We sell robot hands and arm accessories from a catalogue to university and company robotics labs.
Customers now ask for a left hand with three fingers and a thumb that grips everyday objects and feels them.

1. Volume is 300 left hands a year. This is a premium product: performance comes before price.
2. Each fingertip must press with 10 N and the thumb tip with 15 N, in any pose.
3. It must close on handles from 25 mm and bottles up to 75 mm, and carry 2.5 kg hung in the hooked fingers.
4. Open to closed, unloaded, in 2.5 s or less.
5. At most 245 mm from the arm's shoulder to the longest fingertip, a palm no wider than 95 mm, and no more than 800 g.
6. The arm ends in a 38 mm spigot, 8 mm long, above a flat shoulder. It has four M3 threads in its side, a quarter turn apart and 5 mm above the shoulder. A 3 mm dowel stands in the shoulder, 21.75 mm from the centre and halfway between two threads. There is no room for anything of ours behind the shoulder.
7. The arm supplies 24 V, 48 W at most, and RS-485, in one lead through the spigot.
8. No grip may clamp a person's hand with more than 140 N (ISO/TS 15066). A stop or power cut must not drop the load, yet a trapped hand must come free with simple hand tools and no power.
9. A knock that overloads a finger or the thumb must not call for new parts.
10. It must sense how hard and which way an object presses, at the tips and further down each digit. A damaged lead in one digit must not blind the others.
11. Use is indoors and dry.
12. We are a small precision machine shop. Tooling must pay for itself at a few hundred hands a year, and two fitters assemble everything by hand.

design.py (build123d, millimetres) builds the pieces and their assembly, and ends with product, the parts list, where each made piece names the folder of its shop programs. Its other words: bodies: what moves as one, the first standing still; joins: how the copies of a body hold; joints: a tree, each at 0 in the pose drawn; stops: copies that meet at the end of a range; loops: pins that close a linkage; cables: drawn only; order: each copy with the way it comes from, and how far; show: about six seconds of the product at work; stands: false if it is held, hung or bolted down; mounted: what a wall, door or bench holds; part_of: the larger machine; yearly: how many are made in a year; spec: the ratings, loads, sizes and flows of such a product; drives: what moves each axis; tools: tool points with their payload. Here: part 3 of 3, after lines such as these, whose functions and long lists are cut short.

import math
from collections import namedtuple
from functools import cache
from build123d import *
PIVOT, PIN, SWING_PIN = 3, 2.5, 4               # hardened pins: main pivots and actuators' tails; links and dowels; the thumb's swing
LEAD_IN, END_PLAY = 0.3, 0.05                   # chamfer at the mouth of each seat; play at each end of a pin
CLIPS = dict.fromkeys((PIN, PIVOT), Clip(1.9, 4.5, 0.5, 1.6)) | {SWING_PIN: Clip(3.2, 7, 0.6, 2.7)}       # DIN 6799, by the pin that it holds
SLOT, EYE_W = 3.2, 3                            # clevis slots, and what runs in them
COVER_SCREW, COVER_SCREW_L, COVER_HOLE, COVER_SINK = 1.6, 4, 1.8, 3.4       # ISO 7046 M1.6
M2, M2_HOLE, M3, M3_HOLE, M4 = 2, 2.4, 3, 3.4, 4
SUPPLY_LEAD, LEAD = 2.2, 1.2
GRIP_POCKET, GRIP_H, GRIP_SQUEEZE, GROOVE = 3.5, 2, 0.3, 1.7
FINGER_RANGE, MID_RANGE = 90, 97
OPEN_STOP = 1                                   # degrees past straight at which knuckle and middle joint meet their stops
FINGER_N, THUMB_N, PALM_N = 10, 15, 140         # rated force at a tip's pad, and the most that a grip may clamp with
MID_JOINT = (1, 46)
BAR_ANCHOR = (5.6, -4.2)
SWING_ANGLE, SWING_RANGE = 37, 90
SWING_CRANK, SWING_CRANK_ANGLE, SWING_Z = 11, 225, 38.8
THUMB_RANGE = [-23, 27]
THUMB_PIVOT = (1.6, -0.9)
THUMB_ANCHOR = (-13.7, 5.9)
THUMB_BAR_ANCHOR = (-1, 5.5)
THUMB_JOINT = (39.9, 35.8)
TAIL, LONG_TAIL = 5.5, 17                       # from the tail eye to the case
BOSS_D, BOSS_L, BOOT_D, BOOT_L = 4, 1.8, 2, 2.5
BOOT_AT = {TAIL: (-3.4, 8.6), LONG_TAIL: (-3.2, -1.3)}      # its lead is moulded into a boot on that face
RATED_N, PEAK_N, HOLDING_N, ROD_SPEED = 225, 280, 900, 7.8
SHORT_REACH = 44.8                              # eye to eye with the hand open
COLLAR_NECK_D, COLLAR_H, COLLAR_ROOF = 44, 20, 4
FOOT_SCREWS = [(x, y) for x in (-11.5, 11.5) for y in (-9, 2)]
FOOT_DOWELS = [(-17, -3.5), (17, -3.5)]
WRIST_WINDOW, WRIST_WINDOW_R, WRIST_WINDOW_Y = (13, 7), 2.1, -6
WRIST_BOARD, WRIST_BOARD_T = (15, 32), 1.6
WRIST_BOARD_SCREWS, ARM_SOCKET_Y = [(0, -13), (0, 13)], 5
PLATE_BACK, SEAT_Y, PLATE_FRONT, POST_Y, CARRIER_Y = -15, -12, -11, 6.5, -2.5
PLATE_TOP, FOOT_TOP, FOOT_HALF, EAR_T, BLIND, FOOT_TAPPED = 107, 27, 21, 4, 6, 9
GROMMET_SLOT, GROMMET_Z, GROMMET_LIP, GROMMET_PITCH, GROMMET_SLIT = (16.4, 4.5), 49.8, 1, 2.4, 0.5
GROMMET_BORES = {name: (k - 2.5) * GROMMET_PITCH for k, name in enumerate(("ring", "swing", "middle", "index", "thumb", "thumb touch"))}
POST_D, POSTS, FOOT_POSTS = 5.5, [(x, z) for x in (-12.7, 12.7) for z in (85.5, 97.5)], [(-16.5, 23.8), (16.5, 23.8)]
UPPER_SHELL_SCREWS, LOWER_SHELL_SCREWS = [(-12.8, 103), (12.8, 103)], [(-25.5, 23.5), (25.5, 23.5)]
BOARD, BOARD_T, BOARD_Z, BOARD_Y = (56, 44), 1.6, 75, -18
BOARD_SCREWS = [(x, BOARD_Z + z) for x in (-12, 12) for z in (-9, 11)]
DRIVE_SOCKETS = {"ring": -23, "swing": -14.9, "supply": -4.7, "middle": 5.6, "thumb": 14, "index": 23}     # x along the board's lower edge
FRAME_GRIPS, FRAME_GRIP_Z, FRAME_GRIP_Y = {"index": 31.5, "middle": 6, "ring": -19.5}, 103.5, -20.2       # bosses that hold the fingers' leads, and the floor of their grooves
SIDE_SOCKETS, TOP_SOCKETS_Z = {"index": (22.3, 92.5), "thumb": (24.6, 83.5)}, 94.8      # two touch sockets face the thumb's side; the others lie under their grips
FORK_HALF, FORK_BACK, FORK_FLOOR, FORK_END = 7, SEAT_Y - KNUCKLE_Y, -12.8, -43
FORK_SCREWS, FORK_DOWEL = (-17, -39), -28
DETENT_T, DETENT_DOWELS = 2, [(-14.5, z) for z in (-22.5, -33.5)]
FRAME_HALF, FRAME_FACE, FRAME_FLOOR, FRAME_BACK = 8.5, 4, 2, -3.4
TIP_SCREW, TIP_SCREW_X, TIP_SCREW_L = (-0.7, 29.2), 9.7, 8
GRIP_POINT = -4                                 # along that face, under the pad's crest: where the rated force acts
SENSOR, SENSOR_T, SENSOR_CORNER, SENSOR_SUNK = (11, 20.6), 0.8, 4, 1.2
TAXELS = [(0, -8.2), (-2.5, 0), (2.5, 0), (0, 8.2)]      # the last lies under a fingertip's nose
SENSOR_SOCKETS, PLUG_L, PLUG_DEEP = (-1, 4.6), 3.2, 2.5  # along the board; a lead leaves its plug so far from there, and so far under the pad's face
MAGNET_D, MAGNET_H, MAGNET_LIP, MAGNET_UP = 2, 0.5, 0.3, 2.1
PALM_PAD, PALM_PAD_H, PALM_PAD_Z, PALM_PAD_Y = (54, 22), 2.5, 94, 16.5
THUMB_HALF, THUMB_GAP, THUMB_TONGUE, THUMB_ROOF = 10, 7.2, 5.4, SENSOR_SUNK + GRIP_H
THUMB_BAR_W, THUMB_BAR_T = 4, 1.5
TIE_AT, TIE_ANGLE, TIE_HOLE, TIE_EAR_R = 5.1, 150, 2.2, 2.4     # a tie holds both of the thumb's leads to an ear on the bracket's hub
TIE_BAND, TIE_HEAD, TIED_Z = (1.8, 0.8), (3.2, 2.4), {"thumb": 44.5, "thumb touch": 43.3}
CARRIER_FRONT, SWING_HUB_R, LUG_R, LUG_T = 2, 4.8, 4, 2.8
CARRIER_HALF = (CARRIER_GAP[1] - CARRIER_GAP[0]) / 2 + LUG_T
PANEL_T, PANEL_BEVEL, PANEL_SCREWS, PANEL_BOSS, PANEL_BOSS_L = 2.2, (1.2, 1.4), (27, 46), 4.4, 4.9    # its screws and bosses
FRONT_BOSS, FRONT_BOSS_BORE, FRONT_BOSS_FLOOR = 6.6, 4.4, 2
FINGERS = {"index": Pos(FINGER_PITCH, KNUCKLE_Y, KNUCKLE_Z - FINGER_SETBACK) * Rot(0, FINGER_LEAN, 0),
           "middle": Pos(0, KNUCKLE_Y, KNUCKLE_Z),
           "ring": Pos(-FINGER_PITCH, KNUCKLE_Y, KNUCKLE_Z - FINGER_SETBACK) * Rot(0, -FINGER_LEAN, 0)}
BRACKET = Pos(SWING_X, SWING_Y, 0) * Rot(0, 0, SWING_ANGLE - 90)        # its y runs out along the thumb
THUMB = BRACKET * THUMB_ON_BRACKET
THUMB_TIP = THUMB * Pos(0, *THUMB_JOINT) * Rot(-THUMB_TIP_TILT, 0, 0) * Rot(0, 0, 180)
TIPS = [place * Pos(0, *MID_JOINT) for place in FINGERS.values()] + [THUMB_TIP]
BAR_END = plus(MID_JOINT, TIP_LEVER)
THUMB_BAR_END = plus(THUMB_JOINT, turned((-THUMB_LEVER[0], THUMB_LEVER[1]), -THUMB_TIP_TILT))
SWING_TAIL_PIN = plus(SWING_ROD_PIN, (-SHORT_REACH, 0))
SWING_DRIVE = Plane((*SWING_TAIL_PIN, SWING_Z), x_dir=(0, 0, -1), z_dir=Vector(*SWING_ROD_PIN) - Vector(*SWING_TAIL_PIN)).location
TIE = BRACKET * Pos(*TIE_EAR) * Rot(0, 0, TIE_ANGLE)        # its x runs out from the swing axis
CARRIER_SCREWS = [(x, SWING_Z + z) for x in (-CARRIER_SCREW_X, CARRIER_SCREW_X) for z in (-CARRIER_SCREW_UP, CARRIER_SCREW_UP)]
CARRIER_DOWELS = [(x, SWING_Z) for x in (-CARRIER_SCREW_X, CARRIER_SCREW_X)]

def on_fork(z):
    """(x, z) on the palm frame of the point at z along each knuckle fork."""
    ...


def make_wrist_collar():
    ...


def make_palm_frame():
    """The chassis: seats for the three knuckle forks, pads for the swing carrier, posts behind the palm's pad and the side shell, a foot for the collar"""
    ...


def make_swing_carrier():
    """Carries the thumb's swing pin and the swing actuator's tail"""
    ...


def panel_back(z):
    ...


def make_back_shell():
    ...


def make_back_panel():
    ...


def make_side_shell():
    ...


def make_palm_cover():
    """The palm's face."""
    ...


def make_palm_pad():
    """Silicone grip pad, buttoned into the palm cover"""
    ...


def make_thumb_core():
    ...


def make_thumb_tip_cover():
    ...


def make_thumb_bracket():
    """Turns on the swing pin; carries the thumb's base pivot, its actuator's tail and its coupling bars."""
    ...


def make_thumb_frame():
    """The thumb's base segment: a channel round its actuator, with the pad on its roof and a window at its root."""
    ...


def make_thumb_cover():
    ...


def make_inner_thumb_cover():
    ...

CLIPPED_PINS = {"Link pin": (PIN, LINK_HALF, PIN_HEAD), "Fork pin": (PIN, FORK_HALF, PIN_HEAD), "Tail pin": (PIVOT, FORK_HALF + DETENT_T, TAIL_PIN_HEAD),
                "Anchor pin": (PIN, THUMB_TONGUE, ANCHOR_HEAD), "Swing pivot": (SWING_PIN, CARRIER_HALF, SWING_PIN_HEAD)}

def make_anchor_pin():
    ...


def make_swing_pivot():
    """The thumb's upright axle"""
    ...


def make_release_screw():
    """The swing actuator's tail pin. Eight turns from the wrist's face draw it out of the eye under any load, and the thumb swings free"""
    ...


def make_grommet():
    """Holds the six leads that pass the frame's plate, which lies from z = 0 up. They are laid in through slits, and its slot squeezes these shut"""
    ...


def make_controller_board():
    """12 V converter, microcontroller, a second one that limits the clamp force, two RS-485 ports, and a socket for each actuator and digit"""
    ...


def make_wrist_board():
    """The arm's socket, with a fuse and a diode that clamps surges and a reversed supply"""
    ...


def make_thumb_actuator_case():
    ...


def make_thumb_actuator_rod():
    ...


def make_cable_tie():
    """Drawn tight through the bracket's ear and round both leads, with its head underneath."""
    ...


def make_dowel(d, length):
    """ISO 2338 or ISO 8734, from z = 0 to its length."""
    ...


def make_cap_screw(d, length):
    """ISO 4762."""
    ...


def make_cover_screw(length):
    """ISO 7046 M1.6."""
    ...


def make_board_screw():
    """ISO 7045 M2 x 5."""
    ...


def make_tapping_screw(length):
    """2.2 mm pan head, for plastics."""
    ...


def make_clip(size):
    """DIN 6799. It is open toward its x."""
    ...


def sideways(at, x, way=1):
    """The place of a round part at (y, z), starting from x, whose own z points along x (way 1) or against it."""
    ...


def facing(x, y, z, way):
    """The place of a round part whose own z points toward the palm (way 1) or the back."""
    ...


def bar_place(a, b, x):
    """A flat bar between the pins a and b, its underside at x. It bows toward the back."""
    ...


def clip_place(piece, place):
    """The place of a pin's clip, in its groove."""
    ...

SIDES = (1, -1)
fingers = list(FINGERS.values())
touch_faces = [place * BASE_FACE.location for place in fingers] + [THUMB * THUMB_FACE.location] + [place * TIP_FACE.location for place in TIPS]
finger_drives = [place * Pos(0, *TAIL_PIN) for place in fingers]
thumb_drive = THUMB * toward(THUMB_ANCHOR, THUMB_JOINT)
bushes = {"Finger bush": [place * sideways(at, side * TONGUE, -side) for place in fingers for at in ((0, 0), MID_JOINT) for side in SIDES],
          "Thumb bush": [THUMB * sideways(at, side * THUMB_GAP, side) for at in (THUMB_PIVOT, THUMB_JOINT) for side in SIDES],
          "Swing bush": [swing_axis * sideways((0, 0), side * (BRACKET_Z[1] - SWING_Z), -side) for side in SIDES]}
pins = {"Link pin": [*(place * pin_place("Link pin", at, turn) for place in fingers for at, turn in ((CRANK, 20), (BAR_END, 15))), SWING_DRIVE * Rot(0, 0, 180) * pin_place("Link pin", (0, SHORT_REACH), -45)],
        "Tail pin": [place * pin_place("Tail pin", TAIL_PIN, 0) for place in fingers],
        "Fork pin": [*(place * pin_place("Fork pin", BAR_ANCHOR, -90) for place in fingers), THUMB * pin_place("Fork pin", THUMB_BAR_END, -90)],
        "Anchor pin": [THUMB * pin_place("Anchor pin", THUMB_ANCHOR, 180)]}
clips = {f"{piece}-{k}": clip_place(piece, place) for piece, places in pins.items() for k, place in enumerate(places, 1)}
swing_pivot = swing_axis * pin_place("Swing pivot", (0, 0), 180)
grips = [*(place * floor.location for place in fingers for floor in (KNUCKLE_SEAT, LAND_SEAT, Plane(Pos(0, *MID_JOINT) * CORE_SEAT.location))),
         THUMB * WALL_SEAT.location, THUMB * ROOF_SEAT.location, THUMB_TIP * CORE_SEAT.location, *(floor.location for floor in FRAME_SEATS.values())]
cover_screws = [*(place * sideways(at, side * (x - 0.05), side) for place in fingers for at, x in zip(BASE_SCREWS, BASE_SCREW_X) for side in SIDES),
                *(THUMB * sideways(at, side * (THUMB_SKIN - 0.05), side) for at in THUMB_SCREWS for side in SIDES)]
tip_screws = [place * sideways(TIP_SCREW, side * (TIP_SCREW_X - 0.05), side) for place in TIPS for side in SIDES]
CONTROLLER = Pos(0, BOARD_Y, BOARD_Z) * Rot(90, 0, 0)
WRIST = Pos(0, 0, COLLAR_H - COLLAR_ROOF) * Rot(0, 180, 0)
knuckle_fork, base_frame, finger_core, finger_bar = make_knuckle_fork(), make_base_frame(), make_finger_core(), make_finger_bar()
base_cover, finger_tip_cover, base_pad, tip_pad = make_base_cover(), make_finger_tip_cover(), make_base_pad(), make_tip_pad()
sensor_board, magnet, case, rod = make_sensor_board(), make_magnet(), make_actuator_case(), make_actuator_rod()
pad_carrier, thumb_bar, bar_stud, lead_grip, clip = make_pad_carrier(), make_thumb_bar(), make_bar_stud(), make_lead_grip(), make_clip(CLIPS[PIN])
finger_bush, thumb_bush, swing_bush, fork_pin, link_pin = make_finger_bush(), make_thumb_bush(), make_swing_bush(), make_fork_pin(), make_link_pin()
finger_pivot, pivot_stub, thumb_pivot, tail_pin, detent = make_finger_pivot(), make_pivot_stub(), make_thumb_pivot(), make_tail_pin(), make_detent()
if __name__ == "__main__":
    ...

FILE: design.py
    dowel, detent_dowel = make_dowel(PIN, 6), make_dowel(PIN, 2 * (FORK_HALF + DETENT_T))
    cover_screw, tip_screw, board_screw = make_cover_screw(COVER_SCREW_L), make_cover_screw(TIP_SCREW_L), make_board_screw()
    short_screw, long_screw, foot_screw = make_cap_screw(M2, 6), make_cap_screw(M2, 8), make_cap_screw(M3, 10)
    shell_screw, panel_screw = make_tapping_screw(13), make_tapping_screw(6.5)

    assembly = Compound(children=[
        make_wrist_collar(),  # Wrist collar-1
        make_palm_frame(),  # Palm frame-1
        make_swing_carrier(),  # Swing carrier-1
        make_back_shell(),  # Back shell-1
        make_back_panel(),  # Back panel-1
        make_side_shell(),  # Side shell-1
        make_palm_cover(),  # Palm cover-1
        facing(0, PALM_PAD_Y, PALM_PAD_Z, 1) * make_palm_pad(),  # Palm pad-1
        CONTROLLER * make_controller_board(),  # Controller board-1
        WRIST * make_wrist_board(),  # Wrist board-1
        facing(0, PLATE_BACK, GROMMET_Z, 1) * make_grommet(),  # Grommet-1
        *[place * lead_grip for place in grips],  # Lead grip
        TIE * make_cable_tie(),  # Cable tie-1
        *[place * knuckle_fork for place in fingers],  # Knuckle fork
        *[place * Plane.YZ.offset(x).location * detent for place in fingers for x in (FORK_HALF, -FORK_HALF - DETENT_T)],  # Detent
        *[place * base_frame for place in fingers],  # Base frame
        *[place * base_cover for place in fingers],  # Base cover
        *[place * bar_place(BAR_ANCHOR, BAR_END, EYE_W / 2) * finger_bar for place in fingers],  # Finger bar
        *[place * finger_core for place in TIPS[:3]],  # Finger core
        *[place * finger_tip_cover for place in TIPS[:3]],  # Finger tip cover
        BRACKET * make_thumb_bracket(),  # Thumb bracket-1
        THUMB * make_thumb_frame(),  # Thumb frame-1
        THUMB * make_thumb_cover(),  # Thumb cover-1
        THUMB * make_inner_thumb_cover(),  # Inner thumb cover-1
        THUMB_TIP * make_thumb_core(),  # Thumb core-1
        THUMB_TIP * make_thumb_tip_cover(),  # Thumb tip cover-1
        *[THUMB * bar_place(THUMB_BAR_ANCHOR, THUMB_BAR_END, side * (THUMB_TONGUE + END_PLAY + THUMB_BAR_T / 2) + THUMB_BAR_T / 2) * thumb_bar for side in SIDES],  # Thumb bar
        *[place * pad_carrier for place in touch_faces[4:]],  # Pad carrier
        *[place * base_pad for place in touch_faces[:4]],  # Base pad
        *[place * tip_pad for place in touch_faces[4:]],  # Tip pad
        *[place * Pos(0, 0, -SENSOR_SUNK) * sensor_board for place in touch_faces],  # Sensor board
        *[place * Pos(*at, MAGNET_UP) * magnet for place in touch_faces for at in TAXELS],  # Magnet
        *[place * case for place in finger_drives + [SWING_DRIVE]],  # Actuator case
        *[place * Pos(0, 0, SHORT_REACH) * rod for place in finger_drives + [SWING_DRIVE]],  # Actuator rod
        thumb_drive * make_thumb_actuator_case(),  # Thumb actuator case-1
        thumb_drive * Pos(0, 0, math.dist(THUMB_ANCHOR, THUMB_JOINT)) * make_thumb_actuator_rod(),  # Thumb actuator rod-1
        *[place * finger_bush for place in bushes["Finger bush"]],  # Finger bush
        *[place * thumb_bush for place in bushes["Thumb bush"]],  # Thumb bush
        *[place * swing_bush for place in bushes["Swing bush"]],  # Swing bush
        *[place * sideways((0, 0), -FORK_HALF) * finger_pivot for place in fingers],  # Finger pivot
        *[place * sideways(MID_JOINT, side * FRAME_HALF, -side) * pivot_stub for place in fingers for side in SIDES],  # Pivot stub
        *[THUMB * sideways(at, 0) * thumb_pivot for at in (THUMB_PIVOT, THUMB_JOINT)],  # Thumb pivot
        *[THUMB * sideways(THUMB_BAR_ANCHOR, side * THUMB_TONGUE, -side) * bar_stud for side in SIDES],  # Bar stud
        *[place * link_pin for place in pins["Link pin"]],  # Link pin
        *[place * tail_pin for place in pins["Tail pin"]],  # Tail pin
        Pos(*SWING_TAIL_PIN, SWING_Z - CARRIER_HALF) * make_release_screw(),  # Release screw-1
        *[place * fork_pin for place in pins["Fork pin"]],  # Fork pin
        pins["Anchor pin"][0] * make_anchor_pin(),  # Anchor pin-1
        *[place * clip for place in clips.values()],  # Clip
        swing_pivot * make_swing_pivot(),  # Swing pivot-1
        clip_place("Swing pivot", swing_pivot) * make_clip(CLIPS[SWING_PIN]),  # Swing clip-1
        *[facing(x, PLATE_BACK, z, 1) * dowel for x, z in on_fork(FORK_DOWEL)],  # Dowel
        *[facing(x, CARRIER_Y - 3, z, 1) * dowel for x, z in CARRIER_DOWELS],  # Dowel
        *[Pos(x, y, COLLAR_H - 3) * dowel for x, y in FOOT_DOWELS],  # Dowel
        *[place * sideways(at, -FORK_HALF - DETENT_T) * detent_dowel for place in fingers for at in DETENT_DOWELS],  # Detent dowel
        *[place * cover_screw for place in cover_screws],  # Cover screw
        *[place * tip_screw for place in tip_screws],  # Tip screw
        *[facing(x, PLATE_BACK, z, -1) * short_screw for along in FORK_SCREWS for x, z in on_fork(along)],  # Fork screw
        *[facing(x, CARRIER_FRONT, z, 1) * long_screw for x, z in CARRIER_SCREWS],  # Carrier screw
        *[facing(x, POST_Y + FRONT_BOSS_FLOOR, z, 1) * short_screw for x, z in POSTS + FOOT_POSTS],  # Palm screw
        *[Pos(x, y, COLLAR_H - COLLAR_ROOF) * Rot(180, 0, 0) * foot_screw for x, y in FOOT_SCREWS],  # Foot screw
        *[facing(x, BOARD_Y - BOARD_T, z, -1) * board_screw for x, z in BOARD_SCREWS],  # Board screw
        *[WRIST * Pos(x, y, WRIST_BOARD_T) * board_screw for x, y in WRIST_BOARD_SCREWS],  # Board screw
        *[facing(x, y, z, 1) * shell_screw for spots, y in ((UPPER_SHELL_SCREWS, PLATE_FRONT), (LOWER_SHELL_SCREWS, PLATE_FRONT + EAR_T)) for x, z in spots],  # Shell screw
        *[facing(0, panel_back(z) + PANEL_BOSS_L + 1.2, z, 1) * panel_screw for z in PANEL_SCREWS],  # Panel screw
    ])


# ================================================================ the product
def copies(piece, *numbers):
    return [f"{piece}-{k}" for k in numbers]


def spot(place, *point):
    """A point of a placed part, in the hand's axes."""
    return [round(v, 3) for v in (place * Pos(*point)).position]


def way(place, *direction):
    return [round(b - a, 5) for a, b in zip(place.position, (place * Pos(*direction)).position)]


def hinge(name, on, moves, place, at, axis, travel):
    return {"name": name, "type": "hinge", "on": on, "moves": moves, "at": spot(place, 0, *at), "axis": way(place, *axis), "range": travel}


def pinned(a, b, place, at, axis=(1, 0, 0)):
    return {"between": [a, b], "at": spot(place, 0, *at), "axis": way(place, *axis)}


def put(names, place, direction, travel):
    return {"put": names if isinstance(names, list) else [names], "from": way(place, *direction), "travel": travel}


HAND = Location()
bodies, joins, joints, stops, loops, drives, tools, order, cables = {"palm": []}, [], [], [], [], [], [], [], []


def touch_module(k, pad, carrier):
    """Sensor board k and its pad, bonded on with primer and neutral-curing (alkoxy) RTV silicone: the copies, and the steps that fit them."""
    magnets, board, face = copies("Magnet", *range(4 * k - 3, 4 * k + 1)), f"Sensor board-{k}", touch_faces[k - 1]
    joins.extend([[board, carrier, "glue"], [pad, carrier, "glue"], *([magnet, pad, "snap"] for magnet in magnets)])
    steps = [put(board, face, (0, 0, 1), 10), {"group": f"pad {k}", "steps": [{"put": [pad]}, put(magnets, face, (0, 0, -1), 15)]}, put(f"@pad {k}", face, (0, 0, 1), 15)]
    return [board, pad, *magnets], steps


def gripped(k, piece):
    """Lead grip k, pushed into its pocket over the lead: the step."""
    joins.append([f"Lead grip-{k}", piece, "press"])
    return put(f"Lead grip-{k}", grips[k - 1], (0, 0, 1), 6)


def fingertip(k, core, cover):
    """The lead is gripped in the core of end segment k, its cover slides on, the pad's carrier drops in, and two screws hold both: the copies, and the steps."""
    carrier, numbers = f"Pad carrier-{k}", (2 * k - 1, 2 * k)
    touch, steps = touch_module(k + 4, f"Tip pad-{k}", carrier)
    return ([cover, carrier, f"Lead grip-{3 * k}", *touch, *copies("Tip screw", *numbers)],
            [gripped(3 * k, core), put(cover, TIPS[k - 1], (0, 0, 1), 50), {"group": f"touch module {k}", "steps": [{"put": [carrier]}, *steps]}, put(f"@touch module {k}", touch_faces[k + 3], (0, 0, 1), 15),
             *(put(f"Tip screw-{j}", tip_screws[j - 1], (0, 0, 1), 10) for j in numbers)])


def bush_pair(piece, k, hub, travel=8):
    """Bushes k and k + 1 of that kind, pressed into a hub up to their flanges: the copies, and the steps."""
    pair = copies(piece, k, k + 1)
    joins.extend([name, hub, "press"] for name in pair)
    return pair, [put(name, place, (0, 0, -1), travel) for name, place in zip(pair, bushes[piece][k - 1:])]


def clipped(pin, clip=None, place=None):
    """A pin that goes in by hand, and its clip: the copies, and the steps."""
    clip, place = clip or f"Clip-{list(clips).index(pin) + 1}", place or clips[pin]
    joins.append([clip, pin, "snap"])
    return [pin, clip], [put(pin, place, (0, 0, -1), 25), put(clip, place, (-1, 0, 0), 6)]


def drive(joint, by, lever, stroke, degrees):
    """lever: the actuator's shortest arm over the joint's range. The torque is the coupled joint's too."""
    drives.append({"joint": joint, "by": by, "rated": round(RATED_N * lever / 1000, 2), "peak": round(PEAK_N * lever / 1000, 2), "speed": round(degrees * ROD_SPEED / stroke)})


def actuator(name, on, moved, place, reach, swing, stroke):
    """An actuator hangs on its tail pin, and its rod's eye closes the loop."""
    joints.append(hinge(f"{name} actuator", on, f"{name} case", place, (0, 0), (1, 0, 0), swing))
    joints.append({"name": f"{name} stroke", "type": "slide", "on": f"{name} case", "moves": f"{name} rod", "at": spot(place, 0, 0, reach - 10), "axis": way(place, 0, 0, 1), "range": stroke})
    loops.append(pinned(f"{name} rod", moved, place, (0, reach)))


def screws_in(numbers):
    return [put(f"Cover screw-{k}", cover_screws[k - 1], (0, 0, 1), 6) for k in numbers]


for k, (name, place) in enumerate(FINGERS.items(), 1):
    fork, frame, core, bar, case, rod = (f"{piece}-{k}" for piece in ("Knuckle fork", "Base frame", "Finger core", "Finger bar", "Actuator case", "Actuator rod"))
    knuckle_pin, stubs, detents, dowels = f"Finger pivot-{k}", *(copies(piece, 2 * k - 1, 2 * k) for piece in ("Pivot stub", "Detent", "Detent dowel"))
    (tail_pin, tail_steps), (crank_pin, crank_steps), (lever_pin, lever_steps) = map(clipped, (f"Tail pin-{k}", *copies("Link pin", 2 * k - 1, 2 * k)))
    bar_pin, bar_steps = clipped(f"Fork pin-{k}")
    knuckle_bushes, knuckle_steps = bush_pair("Finger bush", 4 * k - 3, frame)
    middle_bushes, middle_steps = bush_pair("Finger bush", 4 * k - 1, core)
    base_touch, base_steps = touch_module(k, f"Base pad-{k}", frame)
    tip, tip_steps = fingertip(k, core, f"Finger tip cover-{k}")
    base_screws = range(4 * k - 3, 4 * k + 1)
    bodies["palm"] += [fork, knuckle_pin, *detents, *dowels, *tail_pin, *bar_pin]
    bodies |= {f"{name} base": [frame, f"Base cover-{k}", *stubs, *crank_pin, *knuckle_bushes, *base_touch, *copies("Lead grip", 3 * k - 2, 3 * k - 1), *copies("Cover screw", *base_screws)],
               f"{name} tip": [core, *lever_pin, *middle_bushes, *tip], f"{name} bar": [bar], f"{name} case": [case], f"{name} rod": [rod]}
    joins += [[knuckle_pin, fork, "press"], *([stub, frame, "press"] for stub in stubs), [f"Dowel-{k}", "Palm frame-1", "press"],       # the base cover shuts pivot and stubs in
              *([pin, fork, "press"] for pin in dowels)]
    tail_steps[0]["aside"] = dict.fromkeys(detents, way(place, 0, 0, -9))       # the pin goes through the wide part of their slots; they are then clicked home and dowelled
    joints += [hinge(f"{name} knuckle", "palm", f"{name} base", place, (0, 0), (-1, 0, 0), [-OPEN_STOP, FINGER_RANGE]),
               hinge(f"{name} middle joint", f"{name} base", f"{name} tip", place, MID_JOINT, (-1, 0, 0), [-1.1 * OPEN_STOP, MID_RANGE]),
               hinge(f"{name} bar", "palm", f"{name} bar", place, BAR_ANCHOR, (-1, 0, 0), [-1.1 * OPEN_STOP, FINGER_RANGE])]
    stops += [{"joint": f"{name} knuckle", "at": -OPEN_STOP, "between": [frame, fork]}]
    loops.append(pinned(f"{name} bar", f"{name} tip", place, BAR_END))
    actuator(name, "palm", f"{name} base", finger_drives[k - 1], SHORT_REACH, [-1, 4], [-0.2, 13.2])
    drive(f"{name} knuckle", [case, rod], 6.5, 13, FINGER_RANGE)
    tools.append({"on": f"Tip pad-{k}", "at": spot(touch_faces[k + 3], 0, GRIP_POINT, 5), "payload_kg": FINGER_N / 10})
    order += [{"group": name, "steps": [
        {"put": [frame]}, *knuckle_steps,
        {"group": f"{name} tip", "steps": [{"put": [core]}, *middle_steps, *tip_steps, put(bar, place, (0, -1, 0), 10), *lever_steps]},
        {"put": [f"@{name} tip"], "path": [way(place, 0, -2, 19), way(place, 0, -30, 0)]}, *(put(stub, place, (side, 0, 0), 10) for stub, side in zip(stubs, SIDES)),
        put([case, rod], place, (0, 0, -1), 20), *crank_steps,
        put(fork, place, (0, -1, -1), 35), put(knuckle_pin, place, (-1, 0, 0), 20), *bar_steps,
        *(put(plate, place, (side, 0, 0), 6) for plate, side in zip(detents, SIDES)), *tail_steps, put(dowels, place, (1, 0, 0), 20),
        gripped(3 * k - 2, frame), gripped(3 * k - 1, frame), *base_steps, put(f"Base cover-{k}", place, (0, -1, 0), 30), *screws_in(base_screws)]}]

base_bushes, base_bush_steps = bush_pair("Thumb bush", 1, "Thumb frame-1", 5)
tip_bushes, tip_bush_steps = bush_pair("Thumb bush", 3, "Thumb frame-1", 5)
swing_bushes, swing_bush_steps = bush_pair("Swing bush", 1, "Thumb bracket-1")
(crank_pin, crank_steps), (lever_pin, lever_steps), (anchor_pin, anchor_steps) = map(clipped, ("Link pin-7", "Fork pin-4", "Anchor pin-1"))
swing_pin, swing_steps = clipped("Swing pivot-1", "Swing clip-1", swing_pivot)
base_touch, base_steps = touch_module(4, "Base pad-4", "Thumb frame-1")
tip, tip_steps = fingertip(4, "Thumb core-1", "Thumb tip cover-1")
bodies["palm"] += [*swing_pin, "Release screw-1"]
bodies |= {"thumb bracket": ["Thumb bracket-1", "Thumb pivot-1", "Cable tie-1", *copies("Bar stud", 1, 2), *anchor_pin, *crank_pin, *swing_bushes],
           "thumb base": ["Thumb frame-1", "Thumb cover-1", "Inner thumb cover-1", *base_bushes, *tip_bushes, *base_touch, *copies("Lead grip", 10, 11), *copies("Cover screw", 13, 14, 15, 16)],
           "thumb tip": ["Thumb core-1", "Thumb pivot-2", *lever_pin, *tip],
           "thumb bar 1": ["Thumb bar-1"], "thumb bar 2": ["Thumb bar-2"], "thumb case": ["Thumb actuator case-1"], "thumb rod": ["Thumb actuator rod-1"],
           "swing case": ["Actuator case-4"], "swing rod": ["Actuator rod-4"]}
# The thumb's covers shut its pivots in.
joins += [[pin, piece, "press"] for piece, names in {"Thumb bracket-1": ["Thumb pivot-1", *copies("Bar stud", 1, 2)], "Thumb core-1": ["Thumb pivot-2"],
                                                     "Palm frame-1": copies("Dowel", 4, 5), "Wrist collar-1": copies("Dowel", 6, 7)}.items() for pin in names]
joins += [["Palm pad-1", "Palm cover-1", "snap"], ["Grommet-1", "Palm frame-1", "snap"], ["Cable tie-1", "Thumb bracket-1", "tie"]]
joints += [hinge("thumb swing", "palm", "thumb bracket", BRACKET, (0, SWING_Z), (0, 0, 1), [0, SWING_RANGE]),
           # The base bends at any swing: beside the palm the controller stops it at 20, and from 30 of swing on it has its whole range
           hinge("thumb base", "thumb bracket", "thumb base", THUMB, THUMB_PIVOT, (1, 0, 0), THUMB_RANGE) | {"after": {"thumb swing": 30}},
           hinge("thumb tip joint", "thumb base", "thumb tip", THUMB, THUMB_JOINT, (1, 0, 0), [-23, 28])]
for bar in ("thumb bar 1", "thumb bar 2"):
    joints.append(hinge(bar, "thumb bracket", bar, THUMB, THUMB_BAR_ANCHOR, (1, 0, 0), [-24, 31]))
    loops.append(pinned(bar, "thumb tip", THUMB, THUMB_BAR_END))
actuator("thumb", "thumb bracket", "thumb tip", thumb_drive, math.dist(THUMB_ANCHOR, THUMB_JOINT), [-19, 24], [-7.4, 4.8])
actuator("swing", "palm", "thumb bracket", SWING_DRIVE, SHORT_REACH, [-1, 4], [-0.2, 15.8])
drive("thumb swing", ["Actuator case-4", "Actuator rod-4"], 7.8, 15.6, SWING_RANGE)
drive("thumb base", ["Thumb actuator case-1", "Thumb actuator rod-1"], 9.5, 11.8, THUMB_RANGE[1] - THUMB_RANGE[0])
tools.append({"on": "Tip pad-4", "at": spot(touch_faces[7], 0, GRIP_POINT, 5), "payload_kg": THUMB_N / 10})

order += [{"group": "thumb", "steps": [
    {"put": ["Thumb bracket-1"]}, *swing_bush_steps, put(["Thumb actuator case-1", "Thumb actuator rod-1"], THUMB, (0, 0, 1), 20), *anchor_steps,
    *(put(name, THUMB, (side, 0, 0), 10) for j, side in enumerate(SIDES, 1) for name in (f"Bar stud-{j}", f"Thumb bar-{j}")),
    {"group": "thumb frame", "steps": [{"put": ["Thumb frame-1"]}, *base_bush_steps, *tip_bush_steps, gripped(10, "Thumb frame-1"), gripped(11, "Thumb frame-1"), *base_steps]},
    put("@thumb frame", THUMB, (0, 1, 0.55), 75), put("Thumb pivot-1", THUMB, (1, 0, 0), 22),
    {"group": "thumb tip", "steps": [{"put": ["Thumb core-1"]}, *tip_steps]},
    put("@thumb tip", THUMB_TIP, (0, 0, 1), 20), put("Thumb pivot-2", THUMB, (1, 0, 0), 22), *lever_steps,
    put("Thumb cover-1", THUMB, (1, 0, 0), 20), put("Inner thumb cover-1", THUMB, (-1, 0, 0), 20), *screws_in(range(13, 17)), {"put": ["Cable tie-1"], "in_place": "tied"},
    put(["Actuator case-4", "Actuator rod-4"], HAND, (-1, 0, 0), 15), *crank_steps,
    put("Swing carrier-1", HAND, (0, -1, 0), 25), *swing_steps, put("Release screw-1", HAND, (0, 0, -1), 20)]},
    {"group": "back", "steps": [{"put": ["Back shell-1"]}, put("Back panel-1", HAND, (0, -1, 0), 10), put(copies("Panel screw", 1, 2), HAND, (0, 1, 0), 10)]},
    {"put": ["Palm frame-1"]}, put(copies("Dowel", 1, 2, 3, 4, 5), HAND, (0, 1, 0), 10),
    {"group": "wrist", "steps": [{"put": ["Wrist collar-1"]}, put(copies("Dowel", 6, 7), HAND, (0, 0, 1), 10)]},
    put("@wrist", HAND, (0, 0, -1), 10), put(copies("Foot screw", 1, 2, 3, 4), HAND, (0, 0, -1), 25),
    put("Wrist board-1", HAND, (0, 0, -1), 25), put(copies("Board screw", 5, 6), HAND, (0, 0, -1), 25),
    *(put(f"@{name}", HAND, (0, 1, 0), 40) for name in FINGERS), put(copies("Fork screw", *range(1, 7)), HAND, (0, -1, 0), 10),
    put("@thumb", HAND, (0, 1, 0), 30), put(copies("Carrier screw", 1, 2, 3, 4), HAND, (0, 1, 0), 25),
    put("Grommet-1", HAND, (0, -1, 0), 10), put("Controller board-1", HAND, (0, -1, 0), 10), put(copies("Board screw", 1, 2, 3, 4), HAND, (0, -1, 0), 10),
    *(gripped(k, "Palm frame-1") for k in (13, 14, 15)),
    put("Side shell-1", HAND, (0, -1, 0), 50), put("@back", HAND, (0, -1, 0), 30), put(copies("Shell screw", 1, 2, 3, 4), HAND, (0, 1, 0), 30),
    {"put": ["Palm cover-1"], "path": [[0, 10, 0], [-12, 20, 0], [-30, 40, 0]]}, put(copies("Palm screw", *range(1, 7)), HAND, (0, 1, 0), 30), put("Palm pad-1", HAND, (0, 1, 0), 10)]


def lead(d, finish, *points):
    """A cable through points (body, place, direction). Where it is free it has no direction given, and runs on smoothly."""
    at = [p for _, p, _ in points]
    onward = lambda a, b, c: ((b - a).normalized() * (c - b).length + (c - b).normalized() * (b - a).length).normalized()
    return {"d": d, "finish": finish, "through": [[body, list(p), w or list(onward(*at[k - 1:k + 2]))] for k, (body, p, w) in enumerate(points)]}


def on(body, place, *points, along=None):
    """Points of a lead on that body; along: the direction in which it is held there."""
    return [(body, Vector(spot(place, *p)), along and way(place, *along)) for p in points]


def in_grip(body, k):
    return on(body, grips[k - 1], *((side * GRIP_POCKET / 2, 0, LEAD / 2) for side in (-1, 1)), along=(1, 0, 0))


def in_grommet(name):
    """From behind the controller, through the grommet, into the palm."""
    x = GROMMET_BORES[name]
    return [*on("palm", HAND, *BACK_WAYS[name]), *on("palm", HAND, (x, PLATE_BACK - GROMMET_LIP, GROMMET_Z), (x, PLATE_FRONT + GROMMET_LIP, GROMMET_Z), along=(0, 1, 0)), *on("palm", HAND, *PALM_WAYS[name])]


def in_tie(name):
    return on("thumb bracket", TIE, (TIE_EAR_R + LEAD / 2, 0, TIED_Z[name]), along=(0, -1, 0))

def drive_lead(name, place, tail, *between):
    return lead(LEAD, "black rubber", *on("palm", HAND, (DRIVE_SOCKETS[name], DRIVE_PLUG_Y, DRIVE_PLUG_Z), along=(0, 0, -1)), *in_grommet(name), *between,
                *on(f"{name} case", place, (*BOOT_AT[tail], tail - BOOT_L), along=UP))


def touch_plug(name):
    if name in SIDE_SOCKETS:
        return on("palm", HAND, (SIDE_SOCKETS[name][0] + PLUG_L, TOUCH_PLUG_Y, SIDE_SOCKETS[name][1]), along=(1, 0, 0))
    return on("palm", HAND, (FRAME_GRIPS[name], TOUCH_PLUG_Y, TOP_SOCKETS_Z + PLUG_L), along=UP)


def sensor_plug(body, k, end):
    return on(body, touch_faces[k], (0, SENSOR_SOCKETS[end > 0] + end * PLUG_L, -PLUG_DEEP), along=(0, 1, 0))


def tip_lead(k, base, tip, *between):
    """From the base sensor of digit k, through a grip on each side of the joint, to its tip sensor."""
    return lead(LEAD, "#2a2a2a rubber", *sensor_plug(base, k, 1), *in_grip(base, 3 * k + 2), *between, *in_grip(tip, 3 * k + 3), *on(tip, TIPS[k], *TIP_LOOP), *sensor_plug(tip, k + 4, -1))


# Electrics
# 24 V, 2 A peak, from the arm: GH socket in the collar, fuse and clamp diode on the wrist board, supply lead (2 x 2 cores and RS-485) to J1 of the controller.
# 12 V, 3.5 A peak, from the controller's step-down converter: a resettable fuse, an SH socket and a 4-core lead for each actuator (0.7 A peak),
#   which holds its own driver and position sensor and is addressed over a second RS-485 bus. The lead screws lock themselves: there are no brakes.
# 3.3 V, 0.2 A, from the controller's second converter: two microcontrollers, transceivers, and a 6-core lead to each digit's base sensor board, with a link on to its tip board.
#   Each digit has its own resettable fuse, clock line and data lines, so a damaged lead blinds that digit alone.
# Stop: the arm's stop button opens the 24 V line; the controller's watchdog also switches the 12 V converter off through its enable pin.
# Clamp limit: the controller holds each knuckle to 1.79 N m, and the sum of the touch readings below 140 N. A second microcontroller listens to the same readings, and holds a switch closed
#   in the actuators' 12 V line. It lets go before the sum reaches 140 N or when a pad stops answering, and the switch then stays open until the power is switched off and on.
# A stop keeps the grip. Without power each finger is pulled open against its detents, with 22 to 35 N at the tip; the release screw frees the thumb's swing, and the anchor pin its bend.
# Every lead that moves is held on both sides of its joint, in a grip, the grommet, the tie or an actuator's boot, so no plug is pulled or flexed. It is never taut, and bends at 3 diameters or more.
#   Free lengths: 44.5 over the middle knuckle and 42 over the others; 21.5 over a middle joint, where it crosses the axis; 44.5 and 47 over the thumb's swing, 19.5 and 25.6 over its base, 27.6 over its tip joint.
UP = (0, 0, 1)
DRIVE_PLUG_Y, TOUCH_PLUG_Y, DRIVE_PLUG_Z = BOARD_Y - BOARD_T - 1.4, FRAME_GRIP_Y - LEAD / 2, BOARD_Z - BOARD[1] / 2 - 1.5
BACK_WAYS = {"ring": [(-20.3, -20.6, 44.7), (-13.5, -20.6, 43.4), (-7.9, -20.8, 47.6)],
             "swing": [(-15.1, -21.3, 46.9), (-12.9, -22.1, 44.2), (-9.6, -22, 43.8), (-6.7, -21.2, 45.8), (-4.8, -19.3, 48.8)],
             "middle": [(6.5, -21, 47.4), (9.6, -22, 45.3), (12.3, -24.1, 46.3), (12.8, -25.6, 48.6), (10.6, -26, 52.3), (6.4, -25.1, 53.2), (2.5, -23.1, 52.1), (-0.3, -19.9, 50.4)],
             "index": [(21.5, -21.6, 43.7), (16.9, -22.5, 39.6), (10.9, -22.9, 39.4), (5.3, -22.1, 43.4), (1.8, -19.4, 48.8)],
             "thumb": [(12.5, -22.7, 44.9), (8.4, -24.1, 44), (3.9, -22.3, 47.4)],
             "thumb touch": [(32.9, -19.7, 81.3), (34.6, -16.7, 73.6), (30.6, -16.4, 61.1), (22.5, -17.9, 50.4), (14.2, -20.5, 47), (8.2, -20.3, 48.8)]}
PALM_WAYS = {"ring": [(-7.6, 0.7, 53.1), (-14.6, 8.6, 53.1), (-23.6, 8.9, 56.9)], "swing": [(-7.1, -0.5, 51.5), (-22.3, 3.7, 54.4), (-32.3, 8.6, 51.2), (-31.9, 15.2, 45.1)],
             "middle": [(-2.1, 11.3, 53.4)], "index": [(5.2, 7.1, 51.1), (14.8, 9.7, 54.8)], "thumb": [(3.7, 3.8, 49.5)], "thumb touch": [(6.6, 2, 49.4)]}
KNUCKLE_WAYS = {"index": [(7.7, -23.9, -4.2), (11.4, -18.2, -2.9), (13.1, -10.8, -5.2), (8.8, -4.8, -4)],
                "middle": [(6.6, -25, -10), (8.1, -21.7, -5.2), (9.6, -15.9, -4.5), (9.6, -9.3, -5.3), (8.3, -4.1, -2.7)],
                "ring": [(7.3, -23.8, -5.6), (9.3, -18.7, -3.7), (10.4, -12.8, -5.1), (9.8, -6.7, -5.9), (8.2, -2.6, -2.2)]}
KNUCKLE_LANE, INDEX_BEND = (7.5, -2.7, 2.8), (30.3, TOUCH_PLUG_Y, 94.7)
BASE_WAY = [(4.2, -2.5, 14.1), (3.6, -1.8, 15.4), (2.6, 0.2, 16.9), (1.2, 1.3, 18.6), (0.2, 1.5, 20.3)]       # round the finger bar, 0.5 clear of it
TIP_LOOP = [(0.6, 0.1, 20), (1.8, -1.2, 22.1), (1.7, -2.7, 25.3), (0.9, -2.3, 27.9), (0.1, -0.6, 30.4)]   # lets the pad's carrier be lifted and unplugged
THUMB_WAY = [(-8.7, 0.6, 5.6), (-9.1, 1.7, 13.1), (-8.4, 0.6, 21.7), (-3.4, -0.4, 26.4), (-0.4, 1.8, 29.6)]
cables.append(lead(SUPPLY_LEAD, "black rubber", *on("palm", HAND, (0, WRIST_WINDOW_Y, COLLAR_H + 3.3), along=UP), *on("palm", HAND, (0, WRIST_WINDOW_Y - 0.5, FOOT_TOP + 1), (-3.9, -12.8, 40.6), (-3.3, -19.7, 44.5)),
                   *on("palm", HAND, (DRIVE_SOCKETS["supply"], DRIVE_PLUG_Y - 0.7, DRIVE_PLUG_Z), along=UP)))
for k, (name, place) in enumerate(FINGERS.items()):
    base = f"{name} base"
    cables += [drive_lead(name, finger_drives[k], TAIL), tip_lead(k, base, f"{name} tip"),
               lead(LEAD, "#2a2a2a rubber", *touch_plug(name), *on("palm", HAND, *[INDEX_BEND] * (name in SIDE_SOCKETS)), *in_grip("palm", 13 + k), *on("palm", place, *KNUCKLE_WAYS[name]),
                    *on(base, place, KNUCKLE_LANE), *in_grip(base, 3 * k + 1), *on(base, place, *BASE_WAY), *sensor_plug(base, k, -1))]
cables += [drive_lead("swing", SWING_DRIVE, TAIL), drive_lead("thumb", thumb_drive, LONG_TAIL, *in_tie("thumb"), *on("thumb case", THUMB, (-10.5, -12.3, 5.9), (-5, -8.6, 8.6))),
           lead(LEAD, "#2a2a2a rubber", *touch_plug("thumb"), *in_grommet("thumb touch"), *in_tie("thumb touch"), *on("thumb bracket", THUMB, (-9.3, -11.8, 0)),
                *in_grip("thumb base", 10), *on("thumb base", THUMB, *THUMB_WAY), *sensor_plug("thumb base", 3, -1)),
           tip_lead(3, "thumb base", "thumb tip", *on("thumb base", THUMB, (0, 29.8, 41.6), (0, 36.8, 38.6)), *on("thumb tip", THUMB, (0, 40.9, 40.4)))]

GREY, DARK, BLACK = "#646466 plastic", "#343436 plastic", "#2c2c2e rubber"
MADE = {("aluminium 6061-T6", "aluminium"): ["Wrist collar", "Palm frame"],
        ("aluminium 7075-T6", "aluminium"): ["Swing carrier", "Knuckle fork", "Base frame", "Finger core", "Thumb core", "Pad carrier"],
        ("aluminium 7075-T6", "#7a7a7c anodised aluminium"): ["Thumb frame"],
        ("stainless steel 303", "stainless steel"): ["Thumb bracket"],
        ("stainless steel 420", "stainless steel"): [*CLIPPED_PINS, "Finger pivot", "Pivot stub", "Thumb pivot", "Bar stud"],
        ("alloy steel 42CrMo4", "#3a3a3c steel"): ["Release screw"],
        ("spring steel", "#3a3a3c steel"): ["Detent"],
        ("stainless spring steel 301", "stainless steel"): ["Finger bar", "Thumb bar"],
        ("phosphor bronze", "bronze"): list(bushes),
        ("PC-ABS", GREY): ["Back shell", "Base cover", "Finger tip cover", "Thumb cover", "Inner thumb cover", "Thumb tip cover"],
        ("PC-ABS", DARK): ["Back panel", "Side shell", "Palm cover"],
        ("silicone", BLACK): ["Base pad", "Tip pad", "Palm pad", "Lead grip", "Grommet"],
        ("FR4", "green"): ["Controller board", "Wrist board", "Sensor board"]}
ACTUATOR = (f"micro linear servo actuator 12 V 0.7 A, 10 mm brushless motor 3.4 mN m/A 4.4 ohm, 42:1 gears, self-locking 3 x 0.6 lead screw, absolute sensor, RS-485, "
            f"{RATED_N} N rated, {PEAK_N} N peak, {HOLDING_N} N holding, {ROD_SPEED} mm/s unloaded, 16 mm stroke")
# Every machine screw has a nylon locking patch: liquid thread locker would crack the PC-ABS. Pins, bushes and eyes are greased as they go together.
STANDARD = {"Dowel": "ISO2338 2.5x6", "Detent dowel": "ISO2338 2.5x18", "Fork screw": "ISO4762 M2x6", "Palm screw": "ISO4762 M2x6", "Carrier screw": "ISO4762 M2x8", "Foot screw": "ISO4762 M3x10", "Board screw": "ISO7045 M2x5",
            "Shell screw": "TAPPING 2.2x13", "Panel screw": "TAPPING 2.2x6.5", "Clip": "DIN6799 1.9", "Swing clip": "DIN6799 3.2", "Magnet": "MAGNET 2x0.5"}

product = {
    "name": "Four-digit tactile robot hand, left",
    "yearly": 300,
    "pieces": {
        **{name: {"folder": name.lower().replace(" ", "_"), "material": material, "finish": finish} for (material, finish), names in MADE.items() for name in names},
        **{name: {"bought": size} for name, size in STANDARD.items()},
        **{name: {"bought": f"countersunk cross-recess screw ISO 7046 M1.6 x {length} with locking patch", "finish": "#58585a steel", "material": "stainless steel", "grams": grams,
                  "threads": [{"male": True, "d": COVER_SCREW, "pitch": 0.35, "from": [0, 0, -0.85], "to": [0, 0, -length]}]}
           for name, length, grams in (("Cover screw", COVER_SCREW_L, 0.07), ("Tip screw", TIP_SCREW_L, 0.12))},
        "Cable tie": {"bought": "nylon cable tie 1.8 x 71", "finish": "black plastic", "material": "PA6", "grams": 0.1},
        "Actuator case": {"bought": ACTUATOR, "finish": "#606064 anodised aluminium", "material": "aluminium", "grams": 27},
        "Actuator rod": {"bought": ACTUATOR, "finish": "stainless steel", "material": "stainless steel", "grams": 2.5},
        "Thumb actuator case": {"bought": ACTUATOR + ", long tail", "finish": "#8a8a8e anodised aluminium", "material": "aluminium", "grams": 30},
        "Thumb actuator rod": {"bought": ACTUATOR + ", long tail", "finish": "stainless steel", "material": "stainless steel", "grams": 2.5}},
    "bodies": bodies, "joins": joins, "joints": joints, "stops": stops, "loops": loops, "drives": drives, "tools": tools, "cables": cables, "order": order,
    "stands": False, "mounted": ["Wrist collar-1"], "part_of": "robot arm",
    "show": [{"move": {"thumb base": -20, "thumb swing": 64, "index knuckle": 30}, "seconds": 1.5},
             {"move": {"index knuckle": 54.5, "thumb base": 3}, "seconds": 0.8},
             {"move": {"index knuckle": 30, "middle knuckle": 30, "ring knuckle": 30, "thumb base": -20, "thumb swing": 10}, "seconds": 1.3},
             {"move": {"index knuckle": 88, "middle knuckle": 88, "ring knuckle": 88}, "seconds": 1.2},
             {"move": {"index knuckle": 0, "middle knuckle": 0, "ring knuckle": 0, "thumb base": 0, "thumb swing": 0}, "seconds": 1.7}],
    "spec": {"grams": 670, "volts": 24, "watts": 48,
             "loads": [*({"on": f"Pad carrier-{k}", "newtons": newtons, "way": way(face, 0, 0, -1), "at": spot(face, 0, GRIP_POINT, 0)}
                         for k, (face, newtons) in enumerate(zip(touch_faces[4:], (FINGER_N, FINGER_N, FINGER_N, THUMB_N)), 1)),
                       {"on": "Palm cover-1", "newtons": PALM_N, "way": [0, -1, 0], "at": [0, PALM_PAD_Y, PALM_PAD_Z]}]},
}
